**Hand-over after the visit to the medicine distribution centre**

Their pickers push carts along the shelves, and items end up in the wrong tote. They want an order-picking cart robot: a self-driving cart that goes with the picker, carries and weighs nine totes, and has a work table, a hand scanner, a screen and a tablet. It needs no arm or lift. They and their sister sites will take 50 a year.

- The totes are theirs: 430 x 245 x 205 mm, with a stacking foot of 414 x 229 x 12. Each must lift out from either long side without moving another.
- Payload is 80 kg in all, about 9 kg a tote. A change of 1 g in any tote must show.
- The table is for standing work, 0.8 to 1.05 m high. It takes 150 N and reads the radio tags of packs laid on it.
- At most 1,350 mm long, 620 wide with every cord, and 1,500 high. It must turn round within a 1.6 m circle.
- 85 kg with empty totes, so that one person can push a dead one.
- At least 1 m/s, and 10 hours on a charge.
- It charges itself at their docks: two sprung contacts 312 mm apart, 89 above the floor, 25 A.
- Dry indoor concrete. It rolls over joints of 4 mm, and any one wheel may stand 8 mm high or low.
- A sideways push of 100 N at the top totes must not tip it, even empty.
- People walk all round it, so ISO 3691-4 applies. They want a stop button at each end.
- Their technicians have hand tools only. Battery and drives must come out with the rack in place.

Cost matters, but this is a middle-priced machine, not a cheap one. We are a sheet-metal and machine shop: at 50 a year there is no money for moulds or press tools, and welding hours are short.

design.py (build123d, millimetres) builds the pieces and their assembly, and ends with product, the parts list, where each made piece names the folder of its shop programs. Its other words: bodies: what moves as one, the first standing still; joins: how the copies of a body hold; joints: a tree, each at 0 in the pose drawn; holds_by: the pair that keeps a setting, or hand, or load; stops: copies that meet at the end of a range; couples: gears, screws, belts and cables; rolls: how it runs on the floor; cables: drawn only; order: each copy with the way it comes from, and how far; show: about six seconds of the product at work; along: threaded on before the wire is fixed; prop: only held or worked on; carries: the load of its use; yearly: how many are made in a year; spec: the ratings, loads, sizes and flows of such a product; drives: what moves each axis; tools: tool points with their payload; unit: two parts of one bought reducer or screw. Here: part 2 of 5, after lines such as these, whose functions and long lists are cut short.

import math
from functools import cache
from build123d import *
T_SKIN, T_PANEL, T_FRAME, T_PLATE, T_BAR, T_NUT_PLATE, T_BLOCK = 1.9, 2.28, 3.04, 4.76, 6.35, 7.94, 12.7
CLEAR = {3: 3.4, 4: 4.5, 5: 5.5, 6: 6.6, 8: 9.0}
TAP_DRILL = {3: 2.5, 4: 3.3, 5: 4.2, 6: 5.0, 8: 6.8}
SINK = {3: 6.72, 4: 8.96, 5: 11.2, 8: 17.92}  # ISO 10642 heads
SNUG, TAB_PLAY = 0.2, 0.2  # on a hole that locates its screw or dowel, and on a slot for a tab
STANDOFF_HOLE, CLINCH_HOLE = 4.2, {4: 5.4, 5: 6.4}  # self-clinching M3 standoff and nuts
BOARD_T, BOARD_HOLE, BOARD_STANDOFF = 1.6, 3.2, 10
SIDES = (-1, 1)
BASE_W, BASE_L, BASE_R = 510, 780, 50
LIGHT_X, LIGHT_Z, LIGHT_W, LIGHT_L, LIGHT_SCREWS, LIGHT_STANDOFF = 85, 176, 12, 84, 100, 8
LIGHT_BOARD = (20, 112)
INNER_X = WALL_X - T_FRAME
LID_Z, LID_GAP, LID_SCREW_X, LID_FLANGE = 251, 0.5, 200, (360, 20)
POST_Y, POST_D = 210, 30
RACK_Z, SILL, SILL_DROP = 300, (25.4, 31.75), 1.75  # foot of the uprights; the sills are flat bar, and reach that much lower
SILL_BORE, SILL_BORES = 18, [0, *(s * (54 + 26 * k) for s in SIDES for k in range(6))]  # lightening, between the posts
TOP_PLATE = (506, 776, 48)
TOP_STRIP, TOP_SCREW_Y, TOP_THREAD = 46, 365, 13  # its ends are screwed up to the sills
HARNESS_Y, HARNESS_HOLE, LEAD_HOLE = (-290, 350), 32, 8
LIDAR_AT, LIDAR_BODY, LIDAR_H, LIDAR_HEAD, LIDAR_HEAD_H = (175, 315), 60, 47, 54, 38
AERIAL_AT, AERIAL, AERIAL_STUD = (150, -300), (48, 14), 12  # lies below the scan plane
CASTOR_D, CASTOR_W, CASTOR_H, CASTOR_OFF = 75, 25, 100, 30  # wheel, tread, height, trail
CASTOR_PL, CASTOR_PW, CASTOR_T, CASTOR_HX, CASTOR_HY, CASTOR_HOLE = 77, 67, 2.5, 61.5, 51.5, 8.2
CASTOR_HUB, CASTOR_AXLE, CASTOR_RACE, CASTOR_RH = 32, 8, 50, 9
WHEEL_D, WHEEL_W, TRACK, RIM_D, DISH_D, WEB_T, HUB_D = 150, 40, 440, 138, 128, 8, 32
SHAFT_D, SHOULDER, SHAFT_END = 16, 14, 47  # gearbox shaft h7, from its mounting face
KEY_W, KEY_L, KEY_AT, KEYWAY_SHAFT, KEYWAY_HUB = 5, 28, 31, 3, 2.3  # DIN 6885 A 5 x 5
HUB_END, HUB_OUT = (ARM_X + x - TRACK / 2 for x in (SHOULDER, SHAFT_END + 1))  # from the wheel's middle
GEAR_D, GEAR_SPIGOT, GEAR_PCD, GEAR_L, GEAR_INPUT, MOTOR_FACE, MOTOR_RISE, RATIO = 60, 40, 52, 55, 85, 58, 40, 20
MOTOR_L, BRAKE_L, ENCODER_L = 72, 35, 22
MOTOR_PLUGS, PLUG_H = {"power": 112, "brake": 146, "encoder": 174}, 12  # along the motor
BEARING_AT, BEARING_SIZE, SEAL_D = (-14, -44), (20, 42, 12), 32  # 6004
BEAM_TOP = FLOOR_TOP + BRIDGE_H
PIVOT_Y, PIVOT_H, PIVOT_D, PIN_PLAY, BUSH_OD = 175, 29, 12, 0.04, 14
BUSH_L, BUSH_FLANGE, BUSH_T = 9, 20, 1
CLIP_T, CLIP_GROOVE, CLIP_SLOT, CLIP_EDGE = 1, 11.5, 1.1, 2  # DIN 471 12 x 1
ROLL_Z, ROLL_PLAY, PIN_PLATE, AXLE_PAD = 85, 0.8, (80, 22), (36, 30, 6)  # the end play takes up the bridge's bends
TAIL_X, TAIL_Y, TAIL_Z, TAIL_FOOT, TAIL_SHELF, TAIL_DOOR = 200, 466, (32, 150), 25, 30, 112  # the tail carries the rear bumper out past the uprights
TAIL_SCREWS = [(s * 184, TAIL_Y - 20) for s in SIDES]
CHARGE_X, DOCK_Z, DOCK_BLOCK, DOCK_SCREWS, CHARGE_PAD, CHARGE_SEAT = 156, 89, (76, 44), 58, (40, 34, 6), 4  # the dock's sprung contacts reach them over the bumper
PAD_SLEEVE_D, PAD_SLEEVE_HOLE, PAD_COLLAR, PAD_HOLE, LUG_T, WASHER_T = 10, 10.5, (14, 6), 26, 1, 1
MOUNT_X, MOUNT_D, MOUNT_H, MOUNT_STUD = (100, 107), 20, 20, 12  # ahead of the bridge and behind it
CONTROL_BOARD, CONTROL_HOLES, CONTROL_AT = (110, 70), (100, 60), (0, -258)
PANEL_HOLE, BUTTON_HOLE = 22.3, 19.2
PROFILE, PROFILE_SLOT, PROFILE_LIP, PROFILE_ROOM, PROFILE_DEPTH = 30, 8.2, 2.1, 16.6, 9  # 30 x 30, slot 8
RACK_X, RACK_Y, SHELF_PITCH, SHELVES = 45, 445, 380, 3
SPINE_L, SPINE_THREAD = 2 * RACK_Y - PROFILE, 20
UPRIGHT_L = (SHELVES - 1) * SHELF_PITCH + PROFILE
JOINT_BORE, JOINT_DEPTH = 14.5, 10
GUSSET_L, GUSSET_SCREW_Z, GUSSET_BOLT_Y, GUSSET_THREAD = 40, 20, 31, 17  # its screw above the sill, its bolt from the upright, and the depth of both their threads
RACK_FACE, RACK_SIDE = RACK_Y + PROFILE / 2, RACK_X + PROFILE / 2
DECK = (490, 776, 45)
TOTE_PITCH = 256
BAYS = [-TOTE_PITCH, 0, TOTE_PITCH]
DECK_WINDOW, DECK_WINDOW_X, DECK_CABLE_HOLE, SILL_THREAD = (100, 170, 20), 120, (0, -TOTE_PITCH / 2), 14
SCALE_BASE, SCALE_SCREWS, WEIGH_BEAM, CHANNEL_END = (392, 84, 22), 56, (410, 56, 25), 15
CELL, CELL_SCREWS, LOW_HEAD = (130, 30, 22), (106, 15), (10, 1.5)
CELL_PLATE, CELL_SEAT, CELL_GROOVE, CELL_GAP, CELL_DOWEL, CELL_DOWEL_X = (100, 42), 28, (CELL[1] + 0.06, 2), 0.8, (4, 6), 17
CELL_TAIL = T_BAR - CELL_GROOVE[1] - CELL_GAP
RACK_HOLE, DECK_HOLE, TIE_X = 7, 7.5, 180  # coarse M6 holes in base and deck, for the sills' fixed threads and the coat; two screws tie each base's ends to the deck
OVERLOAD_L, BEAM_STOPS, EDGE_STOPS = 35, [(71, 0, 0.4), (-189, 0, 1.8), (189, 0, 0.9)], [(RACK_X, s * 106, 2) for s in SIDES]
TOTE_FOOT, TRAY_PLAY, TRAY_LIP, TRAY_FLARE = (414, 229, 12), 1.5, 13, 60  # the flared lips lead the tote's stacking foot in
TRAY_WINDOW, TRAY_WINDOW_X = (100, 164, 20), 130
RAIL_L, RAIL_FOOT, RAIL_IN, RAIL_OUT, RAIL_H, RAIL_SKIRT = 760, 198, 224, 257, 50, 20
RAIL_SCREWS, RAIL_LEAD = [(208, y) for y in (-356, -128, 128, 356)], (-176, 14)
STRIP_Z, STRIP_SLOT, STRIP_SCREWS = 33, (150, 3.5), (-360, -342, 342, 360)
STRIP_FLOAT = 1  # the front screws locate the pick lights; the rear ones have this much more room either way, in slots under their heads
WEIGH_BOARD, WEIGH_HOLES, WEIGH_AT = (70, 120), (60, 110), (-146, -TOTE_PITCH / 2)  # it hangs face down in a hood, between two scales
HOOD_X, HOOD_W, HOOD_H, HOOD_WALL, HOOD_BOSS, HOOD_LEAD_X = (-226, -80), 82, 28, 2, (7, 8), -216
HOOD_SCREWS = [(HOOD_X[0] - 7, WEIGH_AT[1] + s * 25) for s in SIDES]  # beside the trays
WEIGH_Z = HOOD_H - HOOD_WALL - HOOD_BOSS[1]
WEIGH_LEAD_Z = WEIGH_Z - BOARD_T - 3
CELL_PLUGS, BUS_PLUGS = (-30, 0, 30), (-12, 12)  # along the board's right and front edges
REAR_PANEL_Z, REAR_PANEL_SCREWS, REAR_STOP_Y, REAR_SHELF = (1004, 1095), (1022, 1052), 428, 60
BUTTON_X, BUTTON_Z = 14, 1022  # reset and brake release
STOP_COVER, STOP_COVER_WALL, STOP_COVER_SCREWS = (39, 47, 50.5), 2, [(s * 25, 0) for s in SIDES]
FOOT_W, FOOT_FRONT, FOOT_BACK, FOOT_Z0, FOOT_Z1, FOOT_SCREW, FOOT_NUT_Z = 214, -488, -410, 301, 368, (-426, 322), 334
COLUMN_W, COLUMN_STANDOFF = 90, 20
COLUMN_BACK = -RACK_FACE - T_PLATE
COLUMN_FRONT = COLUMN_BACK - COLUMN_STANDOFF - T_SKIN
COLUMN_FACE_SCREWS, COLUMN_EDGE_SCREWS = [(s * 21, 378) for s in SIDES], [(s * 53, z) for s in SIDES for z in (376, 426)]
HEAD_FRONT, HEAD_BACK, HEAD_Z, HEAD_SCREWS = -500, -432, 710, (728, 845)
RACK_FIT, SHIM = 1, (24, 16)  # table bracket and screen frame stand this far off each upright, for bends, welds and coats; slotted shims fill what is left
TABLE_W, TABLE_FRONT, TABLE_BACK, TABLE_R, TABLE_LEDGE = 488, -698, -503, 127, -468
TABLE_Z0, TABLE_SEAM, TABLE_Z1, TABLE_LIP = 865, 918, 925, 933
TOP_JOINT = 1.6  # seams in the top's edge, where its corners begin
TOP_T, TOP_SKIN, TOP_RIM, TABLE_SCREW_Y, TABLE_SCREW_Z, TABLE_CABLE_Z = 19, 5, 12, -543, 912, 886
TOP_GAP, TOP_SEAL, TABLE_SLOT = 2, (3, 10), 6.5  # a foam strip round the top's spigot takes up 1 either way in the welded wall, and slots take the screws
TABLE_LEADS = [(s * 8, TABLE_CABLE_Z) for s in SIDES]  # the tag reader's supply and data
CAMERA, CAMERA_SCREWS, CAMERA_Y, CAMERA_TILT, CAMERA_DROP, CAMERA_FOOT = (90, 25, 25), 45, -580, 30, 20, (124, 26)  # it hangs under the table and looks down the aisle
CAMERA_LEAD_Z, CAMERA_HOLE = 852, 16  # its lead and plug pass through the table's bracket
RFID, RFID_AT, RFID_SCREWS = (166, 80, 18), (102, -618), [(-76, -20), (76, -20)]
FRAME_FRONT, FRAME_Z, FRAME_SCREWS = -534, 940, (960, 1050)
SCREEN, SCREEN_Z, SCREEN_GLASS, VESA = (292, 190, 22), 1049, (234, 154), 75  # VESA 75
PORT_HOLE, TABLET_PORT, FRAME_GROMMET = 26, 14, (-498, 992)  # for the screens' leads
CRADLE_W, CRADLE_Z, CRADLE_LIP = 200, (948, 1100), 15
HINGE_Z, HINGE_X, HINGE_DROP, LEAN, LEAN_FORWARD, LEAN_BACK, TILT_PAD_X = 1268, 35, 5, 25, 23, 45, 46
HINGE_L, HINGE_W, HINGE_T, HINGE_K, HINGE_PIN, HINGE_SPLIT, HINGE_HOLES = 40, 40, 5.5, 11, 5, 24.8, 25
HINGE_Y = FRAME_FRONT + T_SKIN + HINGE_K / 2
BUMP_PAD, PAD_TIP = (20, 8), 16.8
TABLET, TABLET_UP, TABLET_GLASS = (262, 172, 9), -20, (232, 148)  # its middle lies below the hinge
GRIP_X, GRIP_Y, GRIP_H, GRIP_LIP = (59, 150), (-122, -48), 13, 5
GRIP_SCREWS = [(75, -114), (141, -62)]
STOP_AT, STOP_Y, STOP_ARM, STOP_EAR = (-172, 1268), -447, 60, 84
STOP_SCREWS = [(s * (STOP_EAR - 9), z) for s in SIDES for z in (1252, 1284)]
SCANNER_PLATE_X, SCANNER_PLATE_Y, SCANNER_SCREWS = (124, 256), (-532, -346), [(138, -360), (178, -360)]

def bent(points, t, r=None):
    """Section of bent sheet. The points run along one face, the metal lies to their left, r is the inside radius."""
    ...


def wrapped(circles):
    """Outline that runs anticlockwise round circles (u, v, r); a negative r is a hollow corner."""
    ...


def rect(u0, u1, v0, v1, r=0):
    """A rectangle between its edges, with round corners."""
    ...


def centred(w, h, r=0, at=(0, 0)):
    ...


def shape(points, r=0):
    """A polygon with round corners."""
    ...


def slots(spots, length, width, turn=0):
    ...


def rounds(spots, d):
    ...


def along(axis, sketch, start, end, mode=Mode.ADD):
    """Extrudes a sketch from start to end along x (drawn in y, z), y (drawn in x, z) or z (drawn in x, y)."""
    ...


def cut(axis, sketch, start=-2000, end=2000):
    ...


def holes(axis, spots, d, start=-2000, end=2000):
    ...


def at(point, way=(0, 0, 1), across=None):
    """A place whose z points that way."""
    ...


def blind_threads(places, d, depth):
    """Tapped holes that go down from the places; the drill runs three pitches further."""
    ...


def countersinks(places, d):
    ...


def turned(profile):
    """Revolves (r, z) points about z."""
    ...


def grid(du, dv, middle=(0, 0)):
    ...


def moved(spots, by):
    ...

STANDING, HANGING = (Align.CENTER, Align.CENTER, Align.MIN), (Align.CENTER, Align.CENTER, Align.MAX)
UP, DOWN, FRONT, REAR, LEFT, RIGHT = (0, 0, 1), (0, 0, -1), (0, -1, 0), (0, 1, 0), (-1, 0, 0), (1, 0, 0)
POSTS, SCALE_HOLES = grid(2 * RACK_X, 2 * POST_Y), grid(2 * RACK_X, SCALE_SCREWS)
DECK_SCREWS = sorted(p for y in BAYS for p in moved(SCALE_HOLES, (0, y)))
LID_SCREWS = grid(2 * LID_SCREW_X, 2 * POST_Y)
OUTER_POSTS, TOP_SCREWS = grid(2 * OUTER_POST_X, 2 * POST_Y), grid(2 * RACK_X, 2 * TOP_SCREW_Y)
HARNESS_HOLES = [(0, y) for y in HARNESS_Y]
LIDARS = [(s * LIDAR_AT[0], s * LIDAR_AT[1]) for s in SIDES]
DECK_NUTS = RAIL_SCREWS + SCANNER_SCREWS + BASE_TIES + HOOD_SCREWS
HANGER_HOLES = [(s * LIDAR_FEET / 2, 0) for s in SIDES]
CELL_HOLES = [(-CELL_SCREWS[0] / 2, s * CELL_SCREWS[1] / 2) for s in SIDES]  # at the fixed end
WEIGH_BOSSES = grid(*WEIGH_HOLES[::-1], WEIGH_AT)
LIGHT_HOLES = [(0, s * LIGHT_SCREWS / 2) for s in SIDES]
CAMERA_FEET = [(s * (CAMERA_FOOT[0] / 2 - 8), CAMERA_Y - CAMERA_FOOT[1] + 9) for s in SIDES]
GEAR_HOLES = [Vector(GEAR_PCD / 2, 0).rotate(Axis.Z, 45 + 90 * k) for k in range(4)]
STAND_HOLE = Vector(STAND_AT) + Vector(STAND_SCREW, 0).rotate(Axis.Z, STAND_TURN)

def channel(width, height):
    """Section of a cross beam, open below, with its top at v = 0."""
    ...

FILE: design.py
def make_tail_cover():
    """The battery's hatch."""
    x, top, back = TAIL_X + 0.5, TAIL_Z[1], TAIL_Y + 0.5
    with BuildPart() as cover:
        along("y", bent([(-x, TAIL_Z[0]), (-x, top), (x, top), (x, TAIL_Z[0])], T_SKIN), BASE_L / 2 + 0.5, back - T_SKIN - 1)
        along("x", bent([(TAIL_Y - 10, top), (back, top), (back, BEAM_TOP - 1)], T_SKIN), -TAIL_DOOR, TAIL_DOOR)
        holes("z", TAIL_SCREWS, CLEAR[4])
    return cover.part


def make_lid():
    """Its two flanges hang inside the tub's walls and stiffen it between the cross members."""
    inset, x, (length, depth) = T_SKIN + LID_GAP, INNER_X - 1, LID_FLANGE
    with BuildPart() as lid:
        along("z", centred(BASE_W - 2 * inset, BASE_L - 2 * inset, BASE_R - inset), 0, T_PANEL)
        for s in SIDES:
            cut("z", rect(s * (x - 3 * T_PANEL), s * BASE_W, -length / 2 - 3, length / 2 + 3))
        along("y", bent([(x, -depth), (x, T_PANEL), (-x, T_PANEL), (-x, -depth)], T_PANEL), -length / 2, length / 2)
        holes("z", [AERIAL_AT], AERIAL_STUD + 0.5)
        holes("z", POSTS, CLEAR[8])
        holes("z", LID_SCREWS + OUTER_POSTS, CLEAR[5])
        holes("z", HARNESS_HOLES, HARNESS_HOLE)
        holes("z", LIDARS, LIDAR_HEAD + 4)
        holes("z", [p for m in LIDARS for p in moved(HANGER_HOLES, m)], CLEAR[4])
    return lid.part


def make_top_plate():
    """Roofs the lidar slot. Eight posts and the sills' ends carry it, so that 200 N on a corner neither bends it for good nor lays it on a lidar."""
    x, y = (size / 2 - TOP_STRIP for size in TOP_PLATE[:2])
    with BuildPart() as plate:
        along("z", centred(*TOP_PLATE), 0, T_PLATE)
        holes("z", POSTS, CLEAR[8])
        holes("z", OUTER_POSTS + TOP_SCREWS, CLEAR[5] + 0.5)
        cut("z", centred(2 * x, 2 * POST_Y - TOP_STRIP, 35))  # lightening, under the lowest deck
        for s in SIDES:
            cut("z", rect(-x, x, s * (POST_Y + TOP_STRIP / 2), s * y, 35))
        cut("z", rect(-20, 20, y - 20, HARNESS_Y[1] + 14, 8))  # the rear harness passes clear of it
    return plate.part


def make_diffuser():
    """Its rib stands in the shell's slot, above z = 0; the lamps lie in the pocket behind."""
    depth = LIGHT_STANDOFF - T_SKIN
    with BuildPart() as diffuser:
        along("z", centred(*LIGHT_BOARD, 3), -depth, 0)
        along("z", slots([(0, 0)], LIGHT_L - 0.4, LIGHT_W - 0.4, 90), 0, T_SKIN)
        cut("z", centred(LIGHT_W + 2, LIGHT_L + 4, 4), -depth, 3 - depth)
        holes("z", LIGHT_HOLES, CLEAR[4])
    return diffuser.part


def make_contact_block():
    """Insulates a charge pad from the tail."""
    with BuildPart() as block:
        along("z", centred(*DOCK_BLOCK, 6), 0, T_BLOCK)
        cut("z", centred(CHARGE_PAD[0] + 0.4, CHARGE_PAD[1] + 0.4, CHARGE_PAD[2]), T_BLOCK - CHARGE_SEAT, T_BLOCK)
        holes("z", [(0, 0)], PAD_SLEEVE_HOLE)
        countersinks([(s * DOCK_SCREWS / 2, 0, T_BLOCK) for s in SIDES], 4)
    return block.part


def make_pad_sleeve():
    """Carries the charge current from the pad, at its top, to the cable lug under its collar: the screw clamps metal only."""
    bore, r, collar, top = CLEAR[5] / 2, PAD_SLEEVE_D / 2, PAD_COLLAR[0] / 2, T_BLOCK - CHARGE_SEAT
    with BuildPart() as sleeve:
        turned([(bore, -PAD_COLLAR[1]), (collar, -PAD_COLLAR[1]), (collar, 0), (r, 0), (r, top - 0.3), (r - 0.3, top), (bore, top)])
    return sleeve.part


def make_charge_pad():
    with BuildPart() as pad:
        along("z", centred(*CHARGE_PAD), 0, T_PLATE)
        countersinks([(0, 0, T_PLATE)], 5)
    return pad.part


# ================================================================ circuit boards
def board(size, spots):
    with BuildPart() as bare:
        along("z", centred(*size, 3), 0, BOARD_T)
        holes("z", spots, BOARD_HOLE)
    return bare.part


def make_control_board():
    return board(CONTROL_BOARD, grid(*CONTROL_HOLES))


def make_weighing_board():
    return board(WEIGH_BOARD, grid(*WEIGH_HOLES))


def make_light_board():
    return board(LIGHT_BOARD, LIGHT_HOLES)


# ================================================================ rack
def profile_section():
    """Aluminium profile with four T-slots and a core for M8."""
    face, slot, room = PROFILE / 2, PROFILE_SLOT / 2, PROFILE_ROOM / 2
    half = [(face + 1, slot), (face - PROFILE_LIP, slot), (face - PROFILE_LIP, room), (face - 4.8, room), (face - PROFILE_DEPTH, slot)]
    with BuildSketch() as section:
        RectangleRounded(PROFILE, PROFILE, 2)
        with PolarLocations(0, 4):
            Polygon(*half, *((u, -v) for u, v in half[::-1]), align=None, mode=Mode.SUBTRACT)
        Circle(TAP_DRILL[8] / 2, mode=Mode.SUBTRACT)
        with GridLocations(23.2, 23.2, 2, 2):
            Circle(2.1, mode=Mode.SUBTRACT)
    return section.sketch


JOINTS = [PROFILE / 2 + k * SHELF_PITCH for k in range(SHELVES)]  # along an upright
UPRIGHT_HOLES = sorted([*JOINTS, PROFILE + GUSSET_SCREW_Z])


def make_upright():
    """Stands on z = 0; the joint screws are sunk into its -y face."""
    with BuildPart() as upright:
        along("z", profile_section(), 0, UPRIGHT_L)
        holes("y", [(0, z) for z in UPRIGHT_HOLES], CLEAR[8])
        holes("y", [(0, z) for z in UPRIGHT_HOLES], JOINT_BORE, -PROFILE, JOINT_DEPTH - PROFILE / 2)
    return upright.part


def make_spine():
    """Carries an upper deck between a front and a rear upright."""
    with BuildPart() as spine:
        along("y", profile_section(), -SPINE_L / 2, SPINE_L / 2)
        for s in SIDES:
            holes("y", [(0, 0)], 8, s * SPINE_L / 2, s * (SPINE_L / 2 - SPINE_THREAD))
    return spine.part


def make_sill():
    """Flat bar under the lowest deck: its ends overhang the posts and carry the whole rack."""
    with BuildPart() as sill:
        along("y", centred(*SILL, 0, (0, -SILL_DROP / 2)), -SPINE_L / 2, SPINE_L / 2)
        countersinks([(0, s * POST_Y, PROFILE / 2) for s in SIDES], 8)
        blind_threads([at((0, s * SPINE_L / 2, 0), (0, s, 0)) for s in SIDES], 8, SPINE_THREAD)
        blind_threads([at((0, s * (SPINE_L / 2 - GUSSET_BOLT_Y), PROFILE / 2)) for s in SIDES], 8, GUSSET_THREAD)
        blind_threads([at((0, y, PROFILE / 2)) for x, y in DECK_SCREWS if x > 0], 6, SILL_THREAD)
        blind_threads([at((0, s * TOP_SCREW_Y, PROFILE / 2 - SILL[1]), DOWN) for s in SIDES], 5, TOP_THREAD)
        holes("x", [(y, -SILL_DROP / 2) for y in SILL_BORES], SILL_BORE)
    return sill.part


def make_foot_gusset():
    """Bolted onto a sill's end at z = 0, against the upright at y = 0. It takes a second joint screw, so that the foot can't turn about the first."""
    with BuildPart() as gusset:
        along("y", centred(*SILL, 0, (0, SILL[1] / 2)), 0, GUSSET_L)
        blind_threads([at((0, 0, GUSSET_SCREW_Z), FRONT)], 8, GUSSET_THREAD)
        holes("z", [(0, GUSSET_BOLT_Y)], CLEAR[8])
    return gusset.part


def head_room(end):
    """Clears the low heads of a load cell's screws at its fixed (-1) or loaded (1) end."""
    return slots([(end * CELL_SCREWS[0] / 2, 0)], CELL_SCREWS[1] + LOW_HEAD[0] + 4, LOW_HEAD[0] + 4, 90)


def make_deck():
    with BuildPart() as deck:
        along("z", centred(*DECK), -T_PANEL, 0)
        for y in BAYS:
            for s in SIDES:
                cut("z", centred(*DECK_WINDOW, (s * DECK_WINDOW_X, y)))
            cut("z", Pos(0, y) * head_room(-1))
            holes("z", [(CELL_DOWEL_X, y)], CELL_DOWEL[0] + 2)
        cut("z", slots([(0, TOTE_PITCH / 2)], 150, 40, 90))
        holes("z", POSTS, SINK[8] + 1)  # on the lowest deck, these clear the post bolts' heads
        holes("z", DECK_SCREWS, DECK_HOLE)
        holes("z", DECK_NUTS, CLINCH_HOLE[4])
        holes("z", [DECK_CABLE_HOLE], HARNESS_HOLE)
    return deck.part


def taper(length, deep, shallow):
    """Trims a channel's flanges toward both ends, from the height deep to the height shallow."""
    for s in SIDES:
        cut("y", shape([(s * CELL[0] / 2, deep), (s * length / 2, deep), (s * length / 2, shallow)]))


def make_scale_base():
    """Lies across both spines; its ends are stiff seats for the overload screws."""
    length, width, height = SCALE_BASE
    with BuildPart() as base:
        along("x", bent([(-width / 2, height), (-width / 2, 0), (width / 2, 0), (width / 2, height)], T_PANEL), -length / 2, length / 2)
        taper(length, height, CHANNEL_END)
        holes("z", SCALE_HOLES, RACK_HOLE)
        holes("z", CELL_HOLES, 6 + SNUG)
        holes("z", [(CELL_DOWEL_X, 0)], CELL_DOWEL[0] + SNUG)
        holes("z", [(s * TIE_X, 0) for s in SIDES], CLEAR[4])
        for s in SIDES:  # the cell's lead goes down through one
            cut("z", centred(70, 50, 15, (s * 122, 0)))
    return base.part


def make_cell_plate():
    """One end of the load cell lies in its groove. Its tail stays clear of the cell, and the dowel there sets it square on its channel."""
    end = -CELL[0] / 2
    with BuildPart() as plate:
        along("z", rect(end, end + CELL_PLATE[0], -CELL_PLATE[1] / 2, CELL_PLATE[1] / 2, 2), 0, T_BAR)
        cut("y", rect(end + CELL_SEAT, CELL[0], CELL_TAIL, T_BAR))
        cut("x", centred(CELL_GROOVE[0], 2 * CELL_GROOVE[1], 0, (0, T_BAR)))
        holes("z", CELL_HOLES, 6 + SNUG)
        holes("z", [(CELL_DOWEL_X, 0)], CELL_DOWEL[0])  # H7
    return plate.part


def make_weighing_beam():
    """Welded under the tray, z = 0; it brings the load from the tote's ends to the cell."""
    length, width, height = WEIGH_BEAM
    with BuildPart() as beam:
        along("x", channel(width, height), -length / 2, length / 2)
        taper(length, -height, -CHANNEL_END - 1)
        holes("z", [(-x, y) for x, y in CELL_HOLES], 6 + SNUG)
        holes("z", [(-CELL_DOWEL_X, 0)], CELL_DOWEL[0] + SNUG)
        holes("z", [p[:2] for p in BEAM_STOPS], CLINCH_HOLE[4])
        cut("z", slots([(s * TRAY_WINDOW_X, 0) for s in SIDES], 80, 26))
    return beam.part


def make_tray():
    """The heads of its screws lie below its floor, so that a tote slides over them."""
    x, y = (size / 2 + TRAY_PLAY for size in TOTE_FOOT[:2])
    flare, corner = TRAY_LIP / math.tan(math.radians(TRAY_FLARE)), T_SKIN + 1

    def section(half):
        return bent([(half + flare, T_SKIN + TRAY_LIP), (half, T_SKIN), (-half, T_SKIN), (-half - flare, T_SKIN + TRAY_LIP)], T_SKIN)

    with BuildPart() as tray:
        along("y", section(x), corner - y, y - corner)
        along("x", section(y), corner - x, x - corner)
        cut("z", head_room(1))
        holes("z", [p[:2] for p in BEAM_STOPS], 8)
        holes("z", [p[:2] for p in EDGE_STOPS], CLINCH_HOLE[4])
        for s in SIDES:
            cut("z", centred(*TRAY_WINDOW, (s * TRAY_WINDOW_X, 0)))
    return tray.part


def make_board_hood():
    """Shuts a weighing board in against drips, dirt and fingers; z = 0 is the deck. With its two screws out, it slides out to the left under the trays."""
    (left, right), (x, y), half, wall, (boss, boss_h) = HOOD_X, WEIGH_AT, HOOD_W / 2, HOOD_WALL, HOOD_BOSS
    with BuildPart() as hood:
        along("z", rect(left, right, y - half, y + half, 4), 0, HOOD_H)
        along("z", slots(moved(HOOD_SCREWS, (3, 0)), 16, 10), 0, HOOD_H)
        cut("z", rect(left + wall, right - wall, y - half + wall, y + half - wall, 2), 0, HOOD_H - wall)
        along("z", rounds(WEIGH_BOSSES, boss), WEIGH_Z, WEIGH_Z + boss_h)
        holes("z", WEIGH_BOSSES, 2.4, 0, HOOD_H - wall + 0.6)
        holes("z", HOOD_SCREWS, CLEAR[4])
        cut("x", slots([(y + v, 0) for v in BUS_PLUGS], 2 * WEIGH_LEAD_Z + 6, 6, 90), right - wall, right)  # the leads lie in these notches
        cut("y", slots([(u, 0) for u in (*(x + v for v in CELL_PLUGS), HOOD_LEAD_X)], 2 * WEIGH_LEAD_Z + 4, 4, 90), y - half, y - half + wall)
    return hood.part


def make_rail():
    """Houses the pick lights along the right of a shelf; z = 0 is the deck."""
    wall = RAIL_IN + T_SKIN
    with BuildPart() as rail:
        along("y", bent([(RAIL_FOOT, 0), (wall, 0), (wall, RAIL_H - T_SKIN), (RAIL_OUT - T_SKIN, RAIL_H - T_SKIN), (RAIL_OUT - T_SKIN, RAIL_SKIRT)], T_SKIN), -RAIL_L / 2, RAIL_L / 2)
        holes("z", RAIL_SCREWS, CLEAR[4])
        holes("x", [RAIL_LEAD], LEAD_HOLE, 0, wall)
        cut("x", slots([(y, STRIP_Z) for y in BAYS], *STRIP_SLOT), wall + 1, RAIL_OUT)
        holes("x", [(y, STRIP_Z) for y in STRIP_SCREWS if y < 0], CLEAR[3], wall + 1, RAIL_OUT)
        cut("x", slots([(y, STRIP_Z) for y in STRIP_SCREWS if y > 0], CLEAR[3] + 2 * STRIP_FLOAT, CLEAR[3]), wall + 1, RAIL_OUT)
    return rail.part

def make_rear_panel():
    """The rear stop button stands on its shelf, over the uprights, where a wall can't meet it; drawn about the robot's own origin."""
    low, high = REAR_PANEL_Z
    with BuildPart() as panel:
        along("x", bent([(RACK_FACE - REAR_SHELF, high), (RACK_FACE, high), (RACK_FACE, low)], T_SKIN), -RACK_SIDE, RACK_SIDE)
        holes("y", [(s * RACK_X, z) for s in SIDES for z in REAR_PANEL_SCREWS], CLEAR[6])
        holes("y", [(s * BUTTON_X, BUTTON_Z) for s in SIDES], BUTTON_HOLE)
        holes("z", [(0, REAR_STOP_Y)], PANEL_HOLE)
        holes("z", moved(STOP_COVER_SCREWS, (0, REAR_STOP_Y)), CLEAR[3])
    return panel.part


def make_stop_cover():
    """Shuts in a stop button's contacts; its rim lies on the back of the panel, z = 0."""
    (w, d, h), wall = STOP_COVER, STOP_COVER_WALL
    with BuildPart() as cover:
        along("z", centred(w, d, 3), -h, 0)
        along("z", slots([(0, 0)], 2 * STOP_COVER_SCREWS[1][0] + 8, 8), -h, 0)
        cut("z", centred(w - 2 * wall, d - 2 * wall, 1), wall - h, 0)
        holes("z", STOP_COVER_SCREWS, 2.4, -13, 0)
        holes("y", [(0, 14 - h)], 5, -d, 0)  # grips the lead
    return cover.part


# ================================================================ column and table, drawn about the robot's own origin
def hood(half, front, back, t, r=None):
    """Plan of a U that is closed at the front."""
    return bent([(-half, back), (-half, front), (half, front), (half, back)], t, r)


def make_foot_bracket():
    """Lies against the front uprights: its wings carry the foot box, its tongue the column."""
    with BuildPart() as bracket:
        along("z", hood(FOOT_W / 2 - T_SKIN, COLUMN_BACK, FOOT_BACK - 2, T_PLATE, 6), FOOT_Z0, FOOT_Z1 - 6)
        along("y", rect(-RACK_SIDE, RACK_SIDE, FOOT_Z0, COLUMN_EDGE_SCREWS[-1][1] + 12), COLUMN_BACK, -RACK_FACE)
        holes("y", [(s * RACK_X, FOOT_NUT_Z) for s in SIDES], CLEAR[6])
        holes("y", COLUMN_FACE_SCREWS + COLUMN_EDGE_SCREWS, 4)
        holes("x", [FOOT_SCREW], 4)
    return bracket.part


def make_foot_box():
    half, corner = FOOT_W / 2, 2 * T_SKIN + 1
    with BuildPart() as box:
        along("y", bent([(half, FOOT_Z0), (half, FOOT_Z1), (-half, FOOT_Z1), (-half, FOOT_Z0)], T_SKIN), FOOT_FRONT + corner, FOOT_BACK)
        along("x", bent([(FOOT_BACK, FOOT_Z1), (FOOT_FRONT, FOOT_Z1), (FOOT_FRONT, FOOT_Z0)], T_SKIN), corner - half, half - corner)
        along("y", rect(-half, half, FOOT_Z0, FOOT_Z1 - corner - 2), FOOT_FRONT, FOOT_FRONT + T_SKIN)  # the front closes the corners
        for s in SIDES:
            along("x", rect(FOOT_FRONT + T_SKIN + 0.4, FOOT_BACK, FOOT_Z0, FOOT_Z1 - corner - 2), s * half, s * (half - T_SKIN))
        cut("z", rect(-RACK_SIDE - 1, RACK_SIDE + 1, COLUMN_BACK - 1, 0, 2))  # notch for the uprights
        holes("x", [FOOT_SCREW], CLEAR[4])
    return box.part


def make_column():
    """A top hat that covers the harness between the front uprights; the table stands on its top edge."""
    half = [(COLUMN_W / 2, COLUMN_FRONT), (COLUMN_W / 2, COLUMN_BACK - T_SKIN), (RACK_SIDE - 0.5, COLUMN_BACK - T_SKIN)]
    with BuildPart() as column:
        along("z", bent([(-x, y) for x, y in half[::-1]] + half, T_SKIN), FOOT_Z1, TABLE_Z0)
        holes("y", COLUMN_FACE_SCREWS + COLUMN_EDGE_SCREWS, CLEAR[4])
        cut("y", slots([(0, TABLE_Z0)], 2 * (TABLE_Z0 - CAMERA_LEAD_Z) + CAMERA_HOLE, CAMERA_HOLE, 90))  # for the camera's lead
    return column.part


def make_table_bracket():
    with BuildPart() as bracket:
        along("z", hood(RACK_SIDE + RACK_FIT + T_FRAME, HEAD_FRONT, HEAD_BACK, T_FRAME, 4), HEAD_Z, TABLE_Z0)
        holes("x", [(-RACK_Y, z) for z in HEAD_SCREWS], CLEAR[6])
        holes("y", [(0, CAMERA_LEAD_Z)], CAMERA_HOLE)
    return bracket.part


def table_plan(inset, back, r_back=0):
    """The table's outline, drawn in by inset, as far back as given."""
    with BuildSketch() as plan:
        add(rect(inset - TABLE_W / 2, TABLE_W / 2 - inset, TABLE_FRONT + inset, back))
        fillet(plan.vertices().group_by(Axis.Y)[0], TABLE_R - inset)
        if r_back:
            fillet(plan.vertices().group_by(Axis.Y)[-1], r_back)
    return plan.sketch


def make_table_floor():
    with BuildPart() as floor:
        along("z", table_plan(T_SKIN, TABLE_LEDGE, 4), TABLE_Z0, TABLE_Z0 + T_PLATE)
        holes("z", CAMERA_FEET, 4)
    return floor.part


CAMERA_AT = Pos(0, CAMERA_Y, TABLE_Z0 - T_PANEL) * Rot(CAMERA_TILT, 0, 0) * Pos(0, 0, -CAMERA_DROP)


def make_camera_bracket():
    """Its foot lies under the table's floor, and the camera on the front of its leg."""
    (width, foot), under, tip = CAMERA_FOOT, TABLE_Z0 - T_PANEL, (CAMERA_AT * Pos(0, 0, -CAMERA[2] / 2)).position
    with BuildPart() as bracket:
        along("x", bent([(CAMERA_Y - foot, under), (CAMERA_Y, under), (tip.Y, tip.Z)], T_PANEL), -width / 2, width / 2)
        holes("z", CAMERA_FEET, CLEAR[4])
        for x, d in ((-CAMERA_SCREWS / 2, CLEAR[3]), (CAMERA_SCREWS / 2, CLEAR[3]), (0, 14)):  # the last for the camera's plug
            with Locations(CAMERA_AT * at((x, T_PANEL, 0), REAR)):
                Hole(d / 2, T_PANEL)
    return bracket.part


def make_table_wall():
    half = TABLE_W / 2
    with BuildPart() as wall:
        along("z", bent([(-half, TABLE_BACK), (-half, TABLE_FRONT), (half, TABLE_FRONT), (half, TABLE_BACK)], T_SKIN, TABLE_R - T_SKIN), TABLE_Z0, TABLE_SEAM)
        cut("x", slots([(TABLE_SCREW_Y, TABLE_SCREW_Z)], TABLE_SLOT, CLEAR[4]))
        cut("y", slots([(0, TABLE_SCREW_Z)], TABLE_SLOT, CLEAR[4]))
    return wall.part


def make_table_back():
    half = TABLE_W / 2 - T_SKIN
    with BuildPart() as back:
        along("y", rect(-half, half, TABLE_Z0 + T_PLATE, TABLE_LIP), TABLE_BACK - T_SKIN, TABLE_BACK)
        fillet(back.edges().filter_by(Axis.Y).group_by(Axis.Z)[-1], 3)
        holes("y", TABLE_LEADS, LEAD_HOLE)
    return back.part


TABLE_SCREWS = [((0, TABLE_FRONT, TABLE_SCREW_Z), FRONT), *(((s * TABLE_W / 2, TABLE_SCREW_Y, TABLE_SCREW_Z), (s, 0, 0)) for s in SIDES)]
TOP_FIT, TOP_BACK = T_SKIN + TOP_GAP, TABLE_BACK - T_SKIN - 1.5
TOP_JOINTS = [(s * (TABLE_W / 2 - TABLE_R), TABLE_FRONT) for s in SIDES]


def make_table_top():
    """Plastic, so that the tag reader under it can read through it."""
    with BuildPart() as top:
        along("z", table_plan(0, TOP_BACK, 2), TABLE_SEAM, TABLE_Z1)
        along("z", table_plan(TOP_FIT, TOP_BACK - 3, 4), TABLE_Z1 - TOP_T, TABLE_SEAM)
        cut("z", table_plan(TOP_FIT + TOP_RIM, TOP_BACK - 3 - TOP_RIM, 8), TABLE_Z1 - TOP_T, TABLE_Z1 - TOP_SKIN)
        holes("z", TOP_JOINTS, TOP_JOINT)
        countersinks([(*p, TABLE_Z1) for p in moved(RFID_SCREWS, RFID_AT)], 3)
        with Locations(*[at(p, way) for p, way in TABLE_SCREWS]):
            Cylinder(2, TOP_FIT + TOP_RIM + 2, align=HANGING, mode=Mode.SUBTRACT)
    return top.part


# ================================================================ console
def stop_edge(reach):
    """A point (y, z) of the tablet plate's back, that far above the hinge, when it leans right back."""
    p = Vector(-HINGE_K / 2, reach).rotate(Axis.Z, -LEAN_BACK)
    return HINGE_Y + p.X, HINGE_Z + p.Y


HINGE_SPOTS = [(s * HINGE_X + e * HINGE_HOLES / 2, HINGE_HOLES / 2) for s in SIDES for e in SIDES]


def make_screen_frame():
    """Carries both screens, and on two ears the stop bracket. Its slanted edges are the tilt's rear stop."""
    low, high, top = stop_edge(8), stop_edge(36), HINGE_Z - HINGE_DROP
    half, ear_y, ear_z = RACK_SIDE + RACK_FIT + T_SKIN, STOP_Y - T_SKIN, STOP_AT[1] - STOP_ARM / 2
    with BuildPart() as frame:
        along("z", bent([(-STOP_EAR, ear_y), (-half, ear_y), (-half, FRAME_FRONT), (half, FRAME_FRONT), (half, ear_y), (STOP_EAR, ear_y)], T_SKIN), FRAME_Z, high[1])
        cut("x", rect(ear_y - 6, 0, 0, ear_z))
        for s in SIDES:
            along("x", rect(ear_y - 6, HEAD_BACK, FRAME_Z, ear_z - 18), s * (half - T_SKIN), s * half)
            along("x", rect(TABLE_BACK + 3, TABLE_LEDGE - 2, TABLE_Z0 + T_PLATE, FRAME_Z), s * (half - T_SKIN), s * half)  # a leg that stands on the table's ledge
        cut("x", shape([(FRAME_FRONT - 1, top), (low[0], top), low, high, (high[0], high[1] + 1), (FRAME_FRONT - 1, high[1] + 1)]))
        cut("x", rect(FRAME_FRONT + 28, HEAD_BACK - 24, 1095, 1200, 12))
        holes("x", [FRAME_GROMMET], HARNESS_HOLE, -BASE_W, 0)  # for the lower screen's supply
        holes("x", [(-RACK_Y, z) for z in FRAME_SCREWS], CLEAR[6])
        holes("y", STOP_SCREWS, CLINCH_HOLE[4])
        holes("y", grid(VESA, VESA, (0, SCREEN_Z)), CLEAR[4])
        holes("y", [(0, SCREEN_Z)], PORT_HOLE)
        holes("y", [(x, HINGE_Z - v) for x, v in HINGE_SPOTS], CLINCH_HOLE[4])
    return frame.part


def make_screen_cradle():
    front = FRAME_FRONT - 2 * T_SKIN - SCREEN[2] - 0.5
    with BuildPart() as cradle:
        along("x", bent([(front, CRADLE_Z[0] + CRADLE_LIP), (front, CRADLE_Z[0]), (FRAME_FRONT, CRADLE_Z[0]), (FRAME_FRONT, CRADLE_Z[1])], T_SKIN), -CRADLE_W / 2, CRADLE_W / 2)
        holes("y", grid(VESA, VESA, (0, SCREEN_Z)), CLEAR[4])
        holes("y", [(0, SCREEN_Z)], PORT_HOLE)
    return cradle.part


def make_tablet_plate():
    """Its back lies on the hinges at z = 0, with their pins along x."""
    half = [(GRIP_X[1], GRIP_Y[0]), (GRIP_X[1], GRIP_Y[1]), (120, GRIP_Y[1]), (72, 45)]
    with BuildPart() as plate:
        along("z", shape(half + [(-x, y) for x, y in half[::-1]], 4), 0, T_PLATE)
        holes("z", HINGE_SPOTS, 4)
        holes("z", [(0, TABLET_PORT)], 16)
        holes("z", [(s * x, y) for s in SIDES for x, y in GRIP_SCREWS], CLEAR[3])
    return plate.part


def make_right_grip():
    """Stands on the tablet plate at z = 0; its lip holds the tablet's corner down."""
    edge, foot = TABLET[0] / 2 + 0.2, TABLET_UP - TABLET[1] / 2
    inner_x, inner_y = edge - GRIP_LIP, foot + GRIP_LIP
    with BuildPart() as grip:
        along("z", shape([(GRIP_X[0], GRIP_Y[0]), (GRIP_X[1], GRIP_Y[0]), (GRIP_X[1], GRIP_Y[1]), (inner_x, GRIP_Y[1]), (inner_x, inner_y), (GRIP_X[0], inner_y)], 4), 0, GRIP_H)
        chamfer(grip.faces().sort_by(Axis.Z)[-1].edges(), 1)
        cut("z", rect(0, edge, foot, 0), 0, TABLET[2])
        holes("z", GRIP_SCREWS, 2.4, 0, 10)
    return grip.part


def make_left_grip():
    with BuildPart() as grip:
        add(make_right_grip())
        mirror(about=Plane.YZ, mode=Mode.REPLACE)
    return grip.part


def make_stop_bracket():
    """Lies across both ears of the screen frame, so that a palm's blow goes into its walls."""
    with BuildPart() as bracket:
        along("y", rect(STOP_AT[0] - STOP_ARM / 2 - 4, STOP_EAR, STOP_AT[1] - STOP_ARM / 2, STOP_AT[1] + STOP_ARM / 2), STOP_Y, STOP_Y + T_PLATE)
        fillet(bracket.edges().filter_by(Axis.Y).group_by(Axis.X)[0], 20)
        fillet(bracket.edges().filter_by(Axis.Y).group_by(Axis.X)[-1], 4)
        holes("y", [STOP_AT], PANEL_HOLE)
        holes("y", STOP_SCREWS, CLEAR[4])
        holes("y", moved(STOP_COVER_SCREWS, STOP_AT), CLEAR[3])
        holes("y", [(x, STOP_AT[1] - STOP_ARM / 2 + 8) for x in (-135, -100)], 5)  # the lead is tied through these
    return bracket.part


def make_scanner_plate():
    """Its tab lies on the top deck, z = 0, beside the rail."""
    (left, right), (front, back), edge = SCANNER_PLATE_X, SCANNER_PLATE_Y, -DECK[1] / 2 + 4
    with BuildPart() as plate:
        along("y", bent([(right, -14), (right, T_FRAME), (left, T_FRAME)], T_FRAME), front, edge)
        along("z", rect(left, RAIL_FOOT - 4, edge, back), 0, T_FRAME)
        fillet(plate.edges().filter_by(Axis.Z).filter_by_position(Axis.X, left, RAIL_FOOT), 5)
        holes("z", SCANNER_SCREWS, CLEAR[4])
        holes("z", [STAND_HOLE], CLEAR[6])
    return plate.part


THUMB_D, THUMB_L, THUMB_THREAD = 11, 34, 10


def make_stand_screw():
    """Thumb screw that holds the scanner's stand; its shoulder is z = 0 and its M6 thread points to -z."""
    r = THUMB_D / 2
    with BuildPart() as screw:
        turned([(0, -THUMB_THREAD), (2.3, -THUMB_THREAD), (3, 0.7 - THUMB_THREAD), (3, -2), (2.3, -2), (2.3, 0), (r, 0), (r, THUMB_L - 2), (r - 2, THUMB_L), (0, THUMB_L)])
    return screw.part


# ================================================================ bought: fasteners
CAP_HEADS = {3: (5.5, 2.5), 4: (7, 3), 5: (8.5, 4), 6: (10, 5), 8: (13, 6)}  # diameter, key
BUTTON_HEADS = {3: (5.7, 1.65, 2), 4: (7.6, 2.2, 2.5), 5: (9.5, 2.75, 3), 6: (10.5, 3.3, 4), 8: (14, 4.4, 5)}  # diameter, height, key
FLATS = {4: 7, 5: 8, 6: 10, 8: 13}


def hexagon(flats):
    with BuildSketch() as outline:
        RegularPolygon(flats / 2, 6, major_radius=False)
    return outline.sketch


def shank(d, length):
    return [(0, -length), (0.4 * d, -length), (d / 2, 0.1 * d - length)]


@cache
def cap_screw(d, length):
    r, key = CAP_HEADS[d][0] / 2, CAP_HEADS[d][1]
    with BuildPart() as screw:
        turned([*shank(d, length), (d / 2, 0), (r, 0), (r, 0.9 * d), (r - 0.1 * d, d), (0, d)])
        cut("z", hexagon(key), 0.45 * d, d)
    return screw.part


@cache
def button_screw(d, length):
    across, h, key = BUTTON_HEADS[d]
    with BuildPart() as screw:
        turned([*shank(d, length), (d / 2, 0), (across / 2, 0), (across / 2, 0.15 * h), (0.44 * across, 0.45 * h), (0.64 * key, h), (0, h)])
        cut("z", hexagon(key), 0.4 * h, h)
    return screw.part


@cache
def sunk_screw(d, length):
    with BuildPart() as screw:
        turned([*shank(d, length), (d / 2, (d - SINK[d]) / 2), (SINK[d] / 2, 0), (0, 0)])
        cut("z", hexagon(BUTTON_HEADS[d][2]), -0.4 * d, 0)
    return screw.part


def make_low_screw():
    r, h = LOW_HEAD[0] / 2, LOW_HEAD[1]
    with BuildPart() as screw:
        turned([*shank(6, 16), (3, 0), (r, 0), (r, h - 0.3), (r - 0.3, h), (0, h)])
        cut("z", hexagon(3), -1, h)
    return screw.part


def dowel(d, length):
    with BuildPart() as pin:
        Cylinder(d / 2, length, align=STANDING)
        chamfer(pin.edges().filter_by(GeomType.CIRCLE), 0.1 * d)
    return pin.part


def set_screw(d, length):
    with BuildPart() as screw:
        turned([*shank(d, length), (d / 2, 0), (0, 0)])
        cut("z", hexagon(d / 2), -0.6 * d, 0)
    return screw.part


def tapping_screw(d, length):
    with BuildPart() as screw:
        turned([(0, -length), (0.1 * d, -length), (d / 2, 0.8 * d - length), (d / 2, 0), (0.95 * d, 0), (0.95 * d, 0.45 * d), (0.65 * d, 0.8 * d), (0, 0.8 * d)])
        for size in ((d, 0.2 * d), (0.2 * d, d)):
            cut("z", centred(*size), 0.4 * d, d)
    return screw.part


@cache
def nut(d, height, collar=0):
    with BuildPart() as body:
        along("z", hexagon(FLATS[d]), 0, height)
        if collar:
            Cylinder(0.44 * FLATS[d], height + collar, align=STANDING)
        Hole(d / 2)
    return body.part


def ring(bore, outside, height):
    with BuildPart() as body:
        Cylinder(outside / 2, height, align=STANDING)
        Hole(bore / 2)
    return body.part


@cache
def clinch_nut(d):
    r = {4: 7.9, 5: 8.7}[d] / 2
    with BuildPart() as body:
        turned([(d / 2, -0.9), (CLINCH_HOLE[d] / 2, -0.9), (CLINCH_HOLE[d] / 2, 0), (r, 0), (r, 2), (d / 2, 2)])
    return body.part


def make_column_standoff():
    with BuildPart() as standoff:
        along("z", hexagon(FLATS[4]), 0, COLUMN_STANDOFF)
        Cylinder(2, 6, align=HANGING)
        holes("z", [(0, 0)], 4, COLUMN_STANDOFF - 10, COLUMN_STANDOFF)
    return standoff.part


def make_hammer_nut():
    """For slot 8 of a 30 profile: its shoulders bear on the lips at z = 0, the slot runs along x."""
    with BuildPart() as body:
        along("x", shape([(-8, 0), (-8, -2.4), (-6.2, -4.2), (6.2, -4.2), (8, -2.4), (8, 0)]), -3.9, 3.9)
        along("z", centred(7.8, 7.8, 1), 0, 1.6)
        Hole(3)
        floor = PROFILE_LIP - PROFILE_DEPTH
        along("y", shape([(-3.3, -4.2), (-3.9, -4.2), (-9, floor), (-8.4, floor)]), -2.5, 2.5)  # the leaf presses on the slot's floor and keeps the nut in place
    return body.part


def make_circlip():
    inner = CLIP_GROOVE / 2
    with BuildPart() as clip:
        with BuildSketch():
            with Locations((0, 0.36)):
                Circle(inner + 1.44)
            with Locations((0, -6.2)):
                Rectangle(10.1, 5.4)
            Circle(inner + 3.3, mode=Mode.INTERSECT)
            Circle(inner, mode=Mode.SUBTRACT)
            Rectangle(3.3, 12, align=(Align.CENTER, Align.MAX), mode=Mode.SUBTRACT)
        extrude(amount=CLIP_T)
        holes("z", [(s * 3.35, -6.55) for s in SIDES], 1.7)
    return clip.part


def make_pivot_bush():
    bore, r, end = PIVOT_D / 2 + 0.01, BUSH_OD / 2 + 0.04, BUSH_T - BUSH_L  # sold oversize, for an H7 bore
    with BuildPart() as bush:
        turned([(bore, end), (r - 0.45, end), (r, end + 0.8), (r, 0), (BUSH_FLANGE / 2, 0), (BUSH_FLANGE / 2, BUSH_T), (bore + 0.3, BUSH_T), (bore, BUSH_T - 0.3)])
    return bush.part


def make_key():
    with BuildPart() as key:
        along("z", slots([(0, 0)], KEY_L, KEY_W), 0, KEY_W)
    return key.part


def make_bump_pad():
    with BuildPart() as pad:
        Cone(PAD_TIP / 2, BUMP_PAD[0] / 2, BUMP_PAD[1], align=HANGING)
    return pad.part


def make_axle_pad():
    with BuildPart() as pad:
        Box(*AXLE_PAD, align=STANDING)
    return pad.part


def make_rubber_mount():
    with BuildPart() as mount:
        Cylinder(MOUNT_D / 2, MOUNT_H, align=STANDING)
        Cylinder(3, MOUNT_STUD, align=HANGING)
        holes("z", [(0, 0)], 6, MOUNT_H - 6, MOUNT_H)
    return mount.part


def grommet(hole, bore, sheet):
    """For a sheet whose underside is z = 0."""
    r, lip = hole / 2, hole / 2 + 1.5
    with BuildPart() as body:
        turned([(bore / 2, -1.5), (r, -1.5), (lip, -0.6), (lip, 0), (r, 0), (r, sheet), (lip, sheet), (lip, sheet + 0.6), (r, sheet + 1.5), (bore / 2, sheet + 1.5)])
    return body.part


def make_shim():
    """Slides in from +x, round a slot screw."""
    with BuildPart() as shim:
        along("z", centred(*SHIM, 2), 0, RACK_FIT)
        cut("z", slots([(-SHIM[0] / 2, 0)], SHIM[0] + CLEAR[6], CLEAR[6]))
    return shim.part


def make_table_seal():
    """Stuck round the top's spigot and drawn at its free thickness: the wall squeezes it by a third."""
    (thick, high), back = TOP_SEAL, TOP_BACK - 8
    inset = TOP_FIT - thick
    with BuildPart() as seal:
        along("z", hood(TABLE_W / 2 - inset, TABLE_FRONT + inset, back, thick, TABLE_R - TOP_FIT), TABLE_SCREW_Z - high / 2, TABLE_SCREW_Z + high / 2)
        holes("x", [(TABLE_SCREW_Y, TABLE_SCREW_Z)], CLEAR[4])
        holes("y", [(0, TABLE_SCREW_Z)], CLEAR[4])
    return seal.part


def make_end_cap():
    with BuildPart() as cap:
        along("z", centred(PROFILE, PROFILE, 2), 0, 3)
        Cylinder(TAP_DRILL[8] / 2 + 0.04, 8, align=HANGING)  # ribbed peg
    return cap.part


# ================================================================ bought: castors
def make_castor_plate():
    floor = 2 * CASTOR_T + CASTOR_RH + 0.2
    with BuildPart() as plate:
        along("z", centred(CASTOR_PL, CASTOR_PW, 2.5 * CASTOR_T), -CASTOR_T, 0)
        holes("z", grid(CASTOR_HX, CASTOR_HY), CASTOR_HOLE)
        race, pin = -CASTOR_T - 0.45 * CASTOR_RH, CASTOR_AXLE / 2 + 1
        turned([(0, -floor - 2.4), (4.8, -floor - 2.4), (7.4, -floor), (pin, -floor), (pin, race), (0.46 * CASTOR_RACE, race), (0.36 * CASTOR_RACE, -CASTOR_T), (0, -CASTOR_T)])  # upper race and king pin
    return plate.part


def make_castor_fork():
    top, axle, half = -CASTOR_T - CASTOR_RH, CASTOR_D / 2 - CASTOR_H, CASTOR_HUB / 2 + CASTOR_T
    with BuildPart() as fork:
        along("x", bent([(half, -CASTOR_H), (half, top), (-half, top), (-half, -CASTOR_H)], CASTOR_T, 1.5 * CASTOR_T), -CASTOR_D, CASTOR_D)
        cheek = wrapped([(-CASTOR_OFF, axle, 1.3 * CASTOR_AXLE), (CASTOR_RACE / 2 - 2, top - 7, 2), (CASTOR_RACE / 2 - 2, top + 4, 2), (4 - CASTOR_RACE / 2, top + 4, 2)])
        along("y", cheek, -CASTOR_D, CASTOR_D, Mode.INTERSECT)
        with Locations((0, 0, top)):  # lower race
            Cone(CASTOR_RACE / 2, 0.46 * CASTOR_RACE, 0.5 * CASTOR_RH, align=STANDING)
        holes("z", [(0, 0)], CASTOR_AXLE + 2.2, top - 10, 0)
        along("y", rounds([(-CASTOR_OFF, axle)], CASTOR_AXLE), -half, half)
        for s in SIDES:  # the axle's head and nut
            along("y", Pos(-CASTOR_OFF, axle) * hexagon(FLATS[8]), s * half, s * (half + 5.2))
    return fork.part


def make_castor_wheel():
    middle = [(-CASTOR_OFF, CASTOR_D / 2 - CASTOR_H)]
    with BuildPart() as wheel:
        with Locations(at((middle[0][0], 0, middle[0][1]), REAR)):
            Sphere(CASTOR_D / 2)  # a crowned tread swivels easily
            Cylinder(CASTOR_D, CASTOR_W, mode=Mode.INTERSECT)
        for s in SIDES:
            holes("y", middle, 50, s * 5, s * CASTOR_W)
        along("y", rounds(middle, 18.4), 0.2 - CASTOR_HUB / 2, CASTOR_HUB / 2 - 0.2)
        holes("y", middle, CASTOR_AXLE + 0.2)
    return wheel.part


# ================================================================ bought: drive wheel
def make_wheel_rim():
    half, bore, hub, dish, web = WHEEL_W / 2, SHAFT_D / 2, HUB_D / 2, DISH_D / 2, HUB_OUT - WEB_T
    with BuildPart() as rim:
        turned([(bore + 0.5, HUB_END), (hub - 0.5, HUB_END), (hub, HUB_END + 0.5), (hub, web - 3), (hub + 3, web), (dish - 2, web), (dish, web - 2), (dish, -half), (RIM_D / 2, -half),
                (RIM_D / 2, half), (dish, half), (dish, HUB_OUT + 2), (dish - 2, HUB_OUT), (bore, HUB_OUT), (bore, HUB_END + 0.5)])
        cut("z", rect(0, bore + KEYWAY_HUB, -KEY_W / 2, KEY_W / 2))  # DIN 6885
    return rim.part


def make_tread():
    with BuildPart() as tread:
        Cylinder(WHEEL_D / 2, WHEEL_W)
        fillet(tread.edges().filter_by(GeomType.CIRCLE), 3)
        Hole(RIM_D / 2)
    return tread.part


# ================================================================ bought: gearmotor
# Its mounting face is z = 0, the output points to +z and the motor lies along +x.
MOTOR_AXIS = [(0, -GEAR_INPUT)]
BRAKE_AT, ENCODER_AT = MOTOR_FACE + MOTOR_L, MOTOR_FACE + MOTOR_L + BRAKE_L


def motor_outline():
    with BuildSketch() as outline:
        add(centred(GEAR_D, GEAR_D, 0, MOTOR_AXIS[0]))
        chamfer(outline.vertices(), 14)
    return outline.sketch


def motor_socket(name, w, d):
    """A keyed socket on the side of the motor that faces the wheel."""
    along("z", centred(w, d, 2, (MOTOR_PLUGS[name], 0)), 24 - GEAR_INPUT, GEAR_D / 2 - GEAR_INPUT + PLUG_H)


def make_gearbox_housing():
    with BuildPart() as housing:
        Cylinder(GEAR_D / 2, GEAR_L, align=HANGING)
        Cylinder(GEAR_SPIGOT / 2 - 0.01, 3, align=STANDING)  # h7
        along("x", centred(GEAR_D, GEAR_D, 4, MOTOR_AXIS[0]), -GEAR_D / 2, MOTOR_FACE)
        holes("z", [(0, 0)], SEAL_D, -2, 3)
        holes("z", [(0, 0)], BEARING_SIZE[1], BEARING_AT[1], -2)
        holes("z", [(0, 0)], 46, -GEAR_INPUT - 22, BEARING_AT[1])  # planetary and bevel stages
        holes("x", MOTOR_AXIS, 36, 0, MOTOR_FACE)
        holes("x", MOTOR_AXIS, 50, MOTOR_FACE - 3, MOTOR_FACE)  # the motor's spigot
        holes("z", GEAR_HOLES, 5, -12, 0)
    return housing.part


def make_gearbox_output():
    r, journal = SHAFT_D / 2 - 0.01, BEARING_SIZE[0] / 2
    with BuildPart() as output:
        turned([(0, -GEAR_INPUT - 10), (6, -GEAR_INPUT - 10), (6, 9.5 - GEAR_INPUT), (22, 9.5 - GEAR_INPUT), (22, -46), (13, -46), (13, BEARING_AT[1]), (journal, BEARING_AT[1]),
                (journal, SHOULDER), (r, SHOULDER), (r, SHAFT_END - 0.8), (r - 0.8, SHAFT_END), (0, SHAFT_END)])
        cut("x", slots([(0, KEY_AT)], KEY_L, KEY_W, 90), SHAFT_D / 2 - KEYWAY_SHAFT, SHAFT_D)
        holes("z", [(0, 0)], 5, SHAFT_END - 14, SHAFT_END)
    return output.part


def make_gearbox_input():
    with BuildPart() as pinion:
        along("x", rounds(MOTOR_AXIS, 18), 7, 24)
        along("x", rounds(MOTOR_AXIS, 30), 24, MOTOR_FACE - 6)
        holes("x", MOTOR_AXIS, 14, MOTOR_FACE - 30, MOTOR_FACE)
    return pinion.part


def make_motor_housing():
    with BuildPart() as housing:
        along("x", rounds(MOTOR_AXIS, 50), MOTOR_FACE - 3, MOTOR_FACE)
        along("x", centred(GEAR_D, GEAR_D, 4, MOTOR_AXIS[0]), MOTOR_FACE, MOTOR_FACE + 8)
        along("x", motor_outline(), MOTOR_FACE + 8, BRAKE_AT)
        along("x", rounds([(MOTOR_AXIS[0][0] + p.X, MOTOR_AXIS[0][1] + p.Y) for p in (h * (70 / GEAR_PCD) for h in GEAR_HOLES)], 7), MOTOR_FACE + 8, MOTOR_FACE + 12)  # flange screws
        motor_socket("power", 16, 20)
        holes("x", MOTOR_AXIS, 54, MOTOR_FACE + 10, BRAKE_AT - 8)
        holes("x", MOTOR_AXIS, 14.06, 0, MOTOR_FACE + 10)
        holes("x", MOTOR_AXIS, 8.06, BRAKE_AT - 8, BRAKE_AT)
    return housing.part


def make_motor_stator():
    with BuildPart() as stator:
        along("x", rounds(MOTOR_AXIS, 54), MOTOR_FACE + 17, BRAKE_AT - 15)
        along("x", rounds(MOTOR_AXIS, 48), MOTOR_FACE + 12, BRAKE_AT - 10)  # end windings
        holes("x", MOTOR_AXIS, 30)
    return stator.part


def make_motor_rotor():
    with BuildPart() as rotor:
        for d, start, end in ((14, MOTOR_FACE - 30, MOTOR_FACE + 10.1), (18, MOTOR_FACE + 10.1, BRAKE_AT - 8.1), (29, MOTOR_FACE + 17, BRAKE_AT - 15),
                              (8, BRAKE_AT - 8.1, ENCODER_AT + 12), (42, BRAKE_AT + 0.2, BRAKE_AT + 5), (34, ENCODER_AT + 7, ENCODER_AT + 8)):  # the last two: brake and encoder discs
            along("x", rounds(MOTOR_AXIS, d), start, end)
    return rotor.part
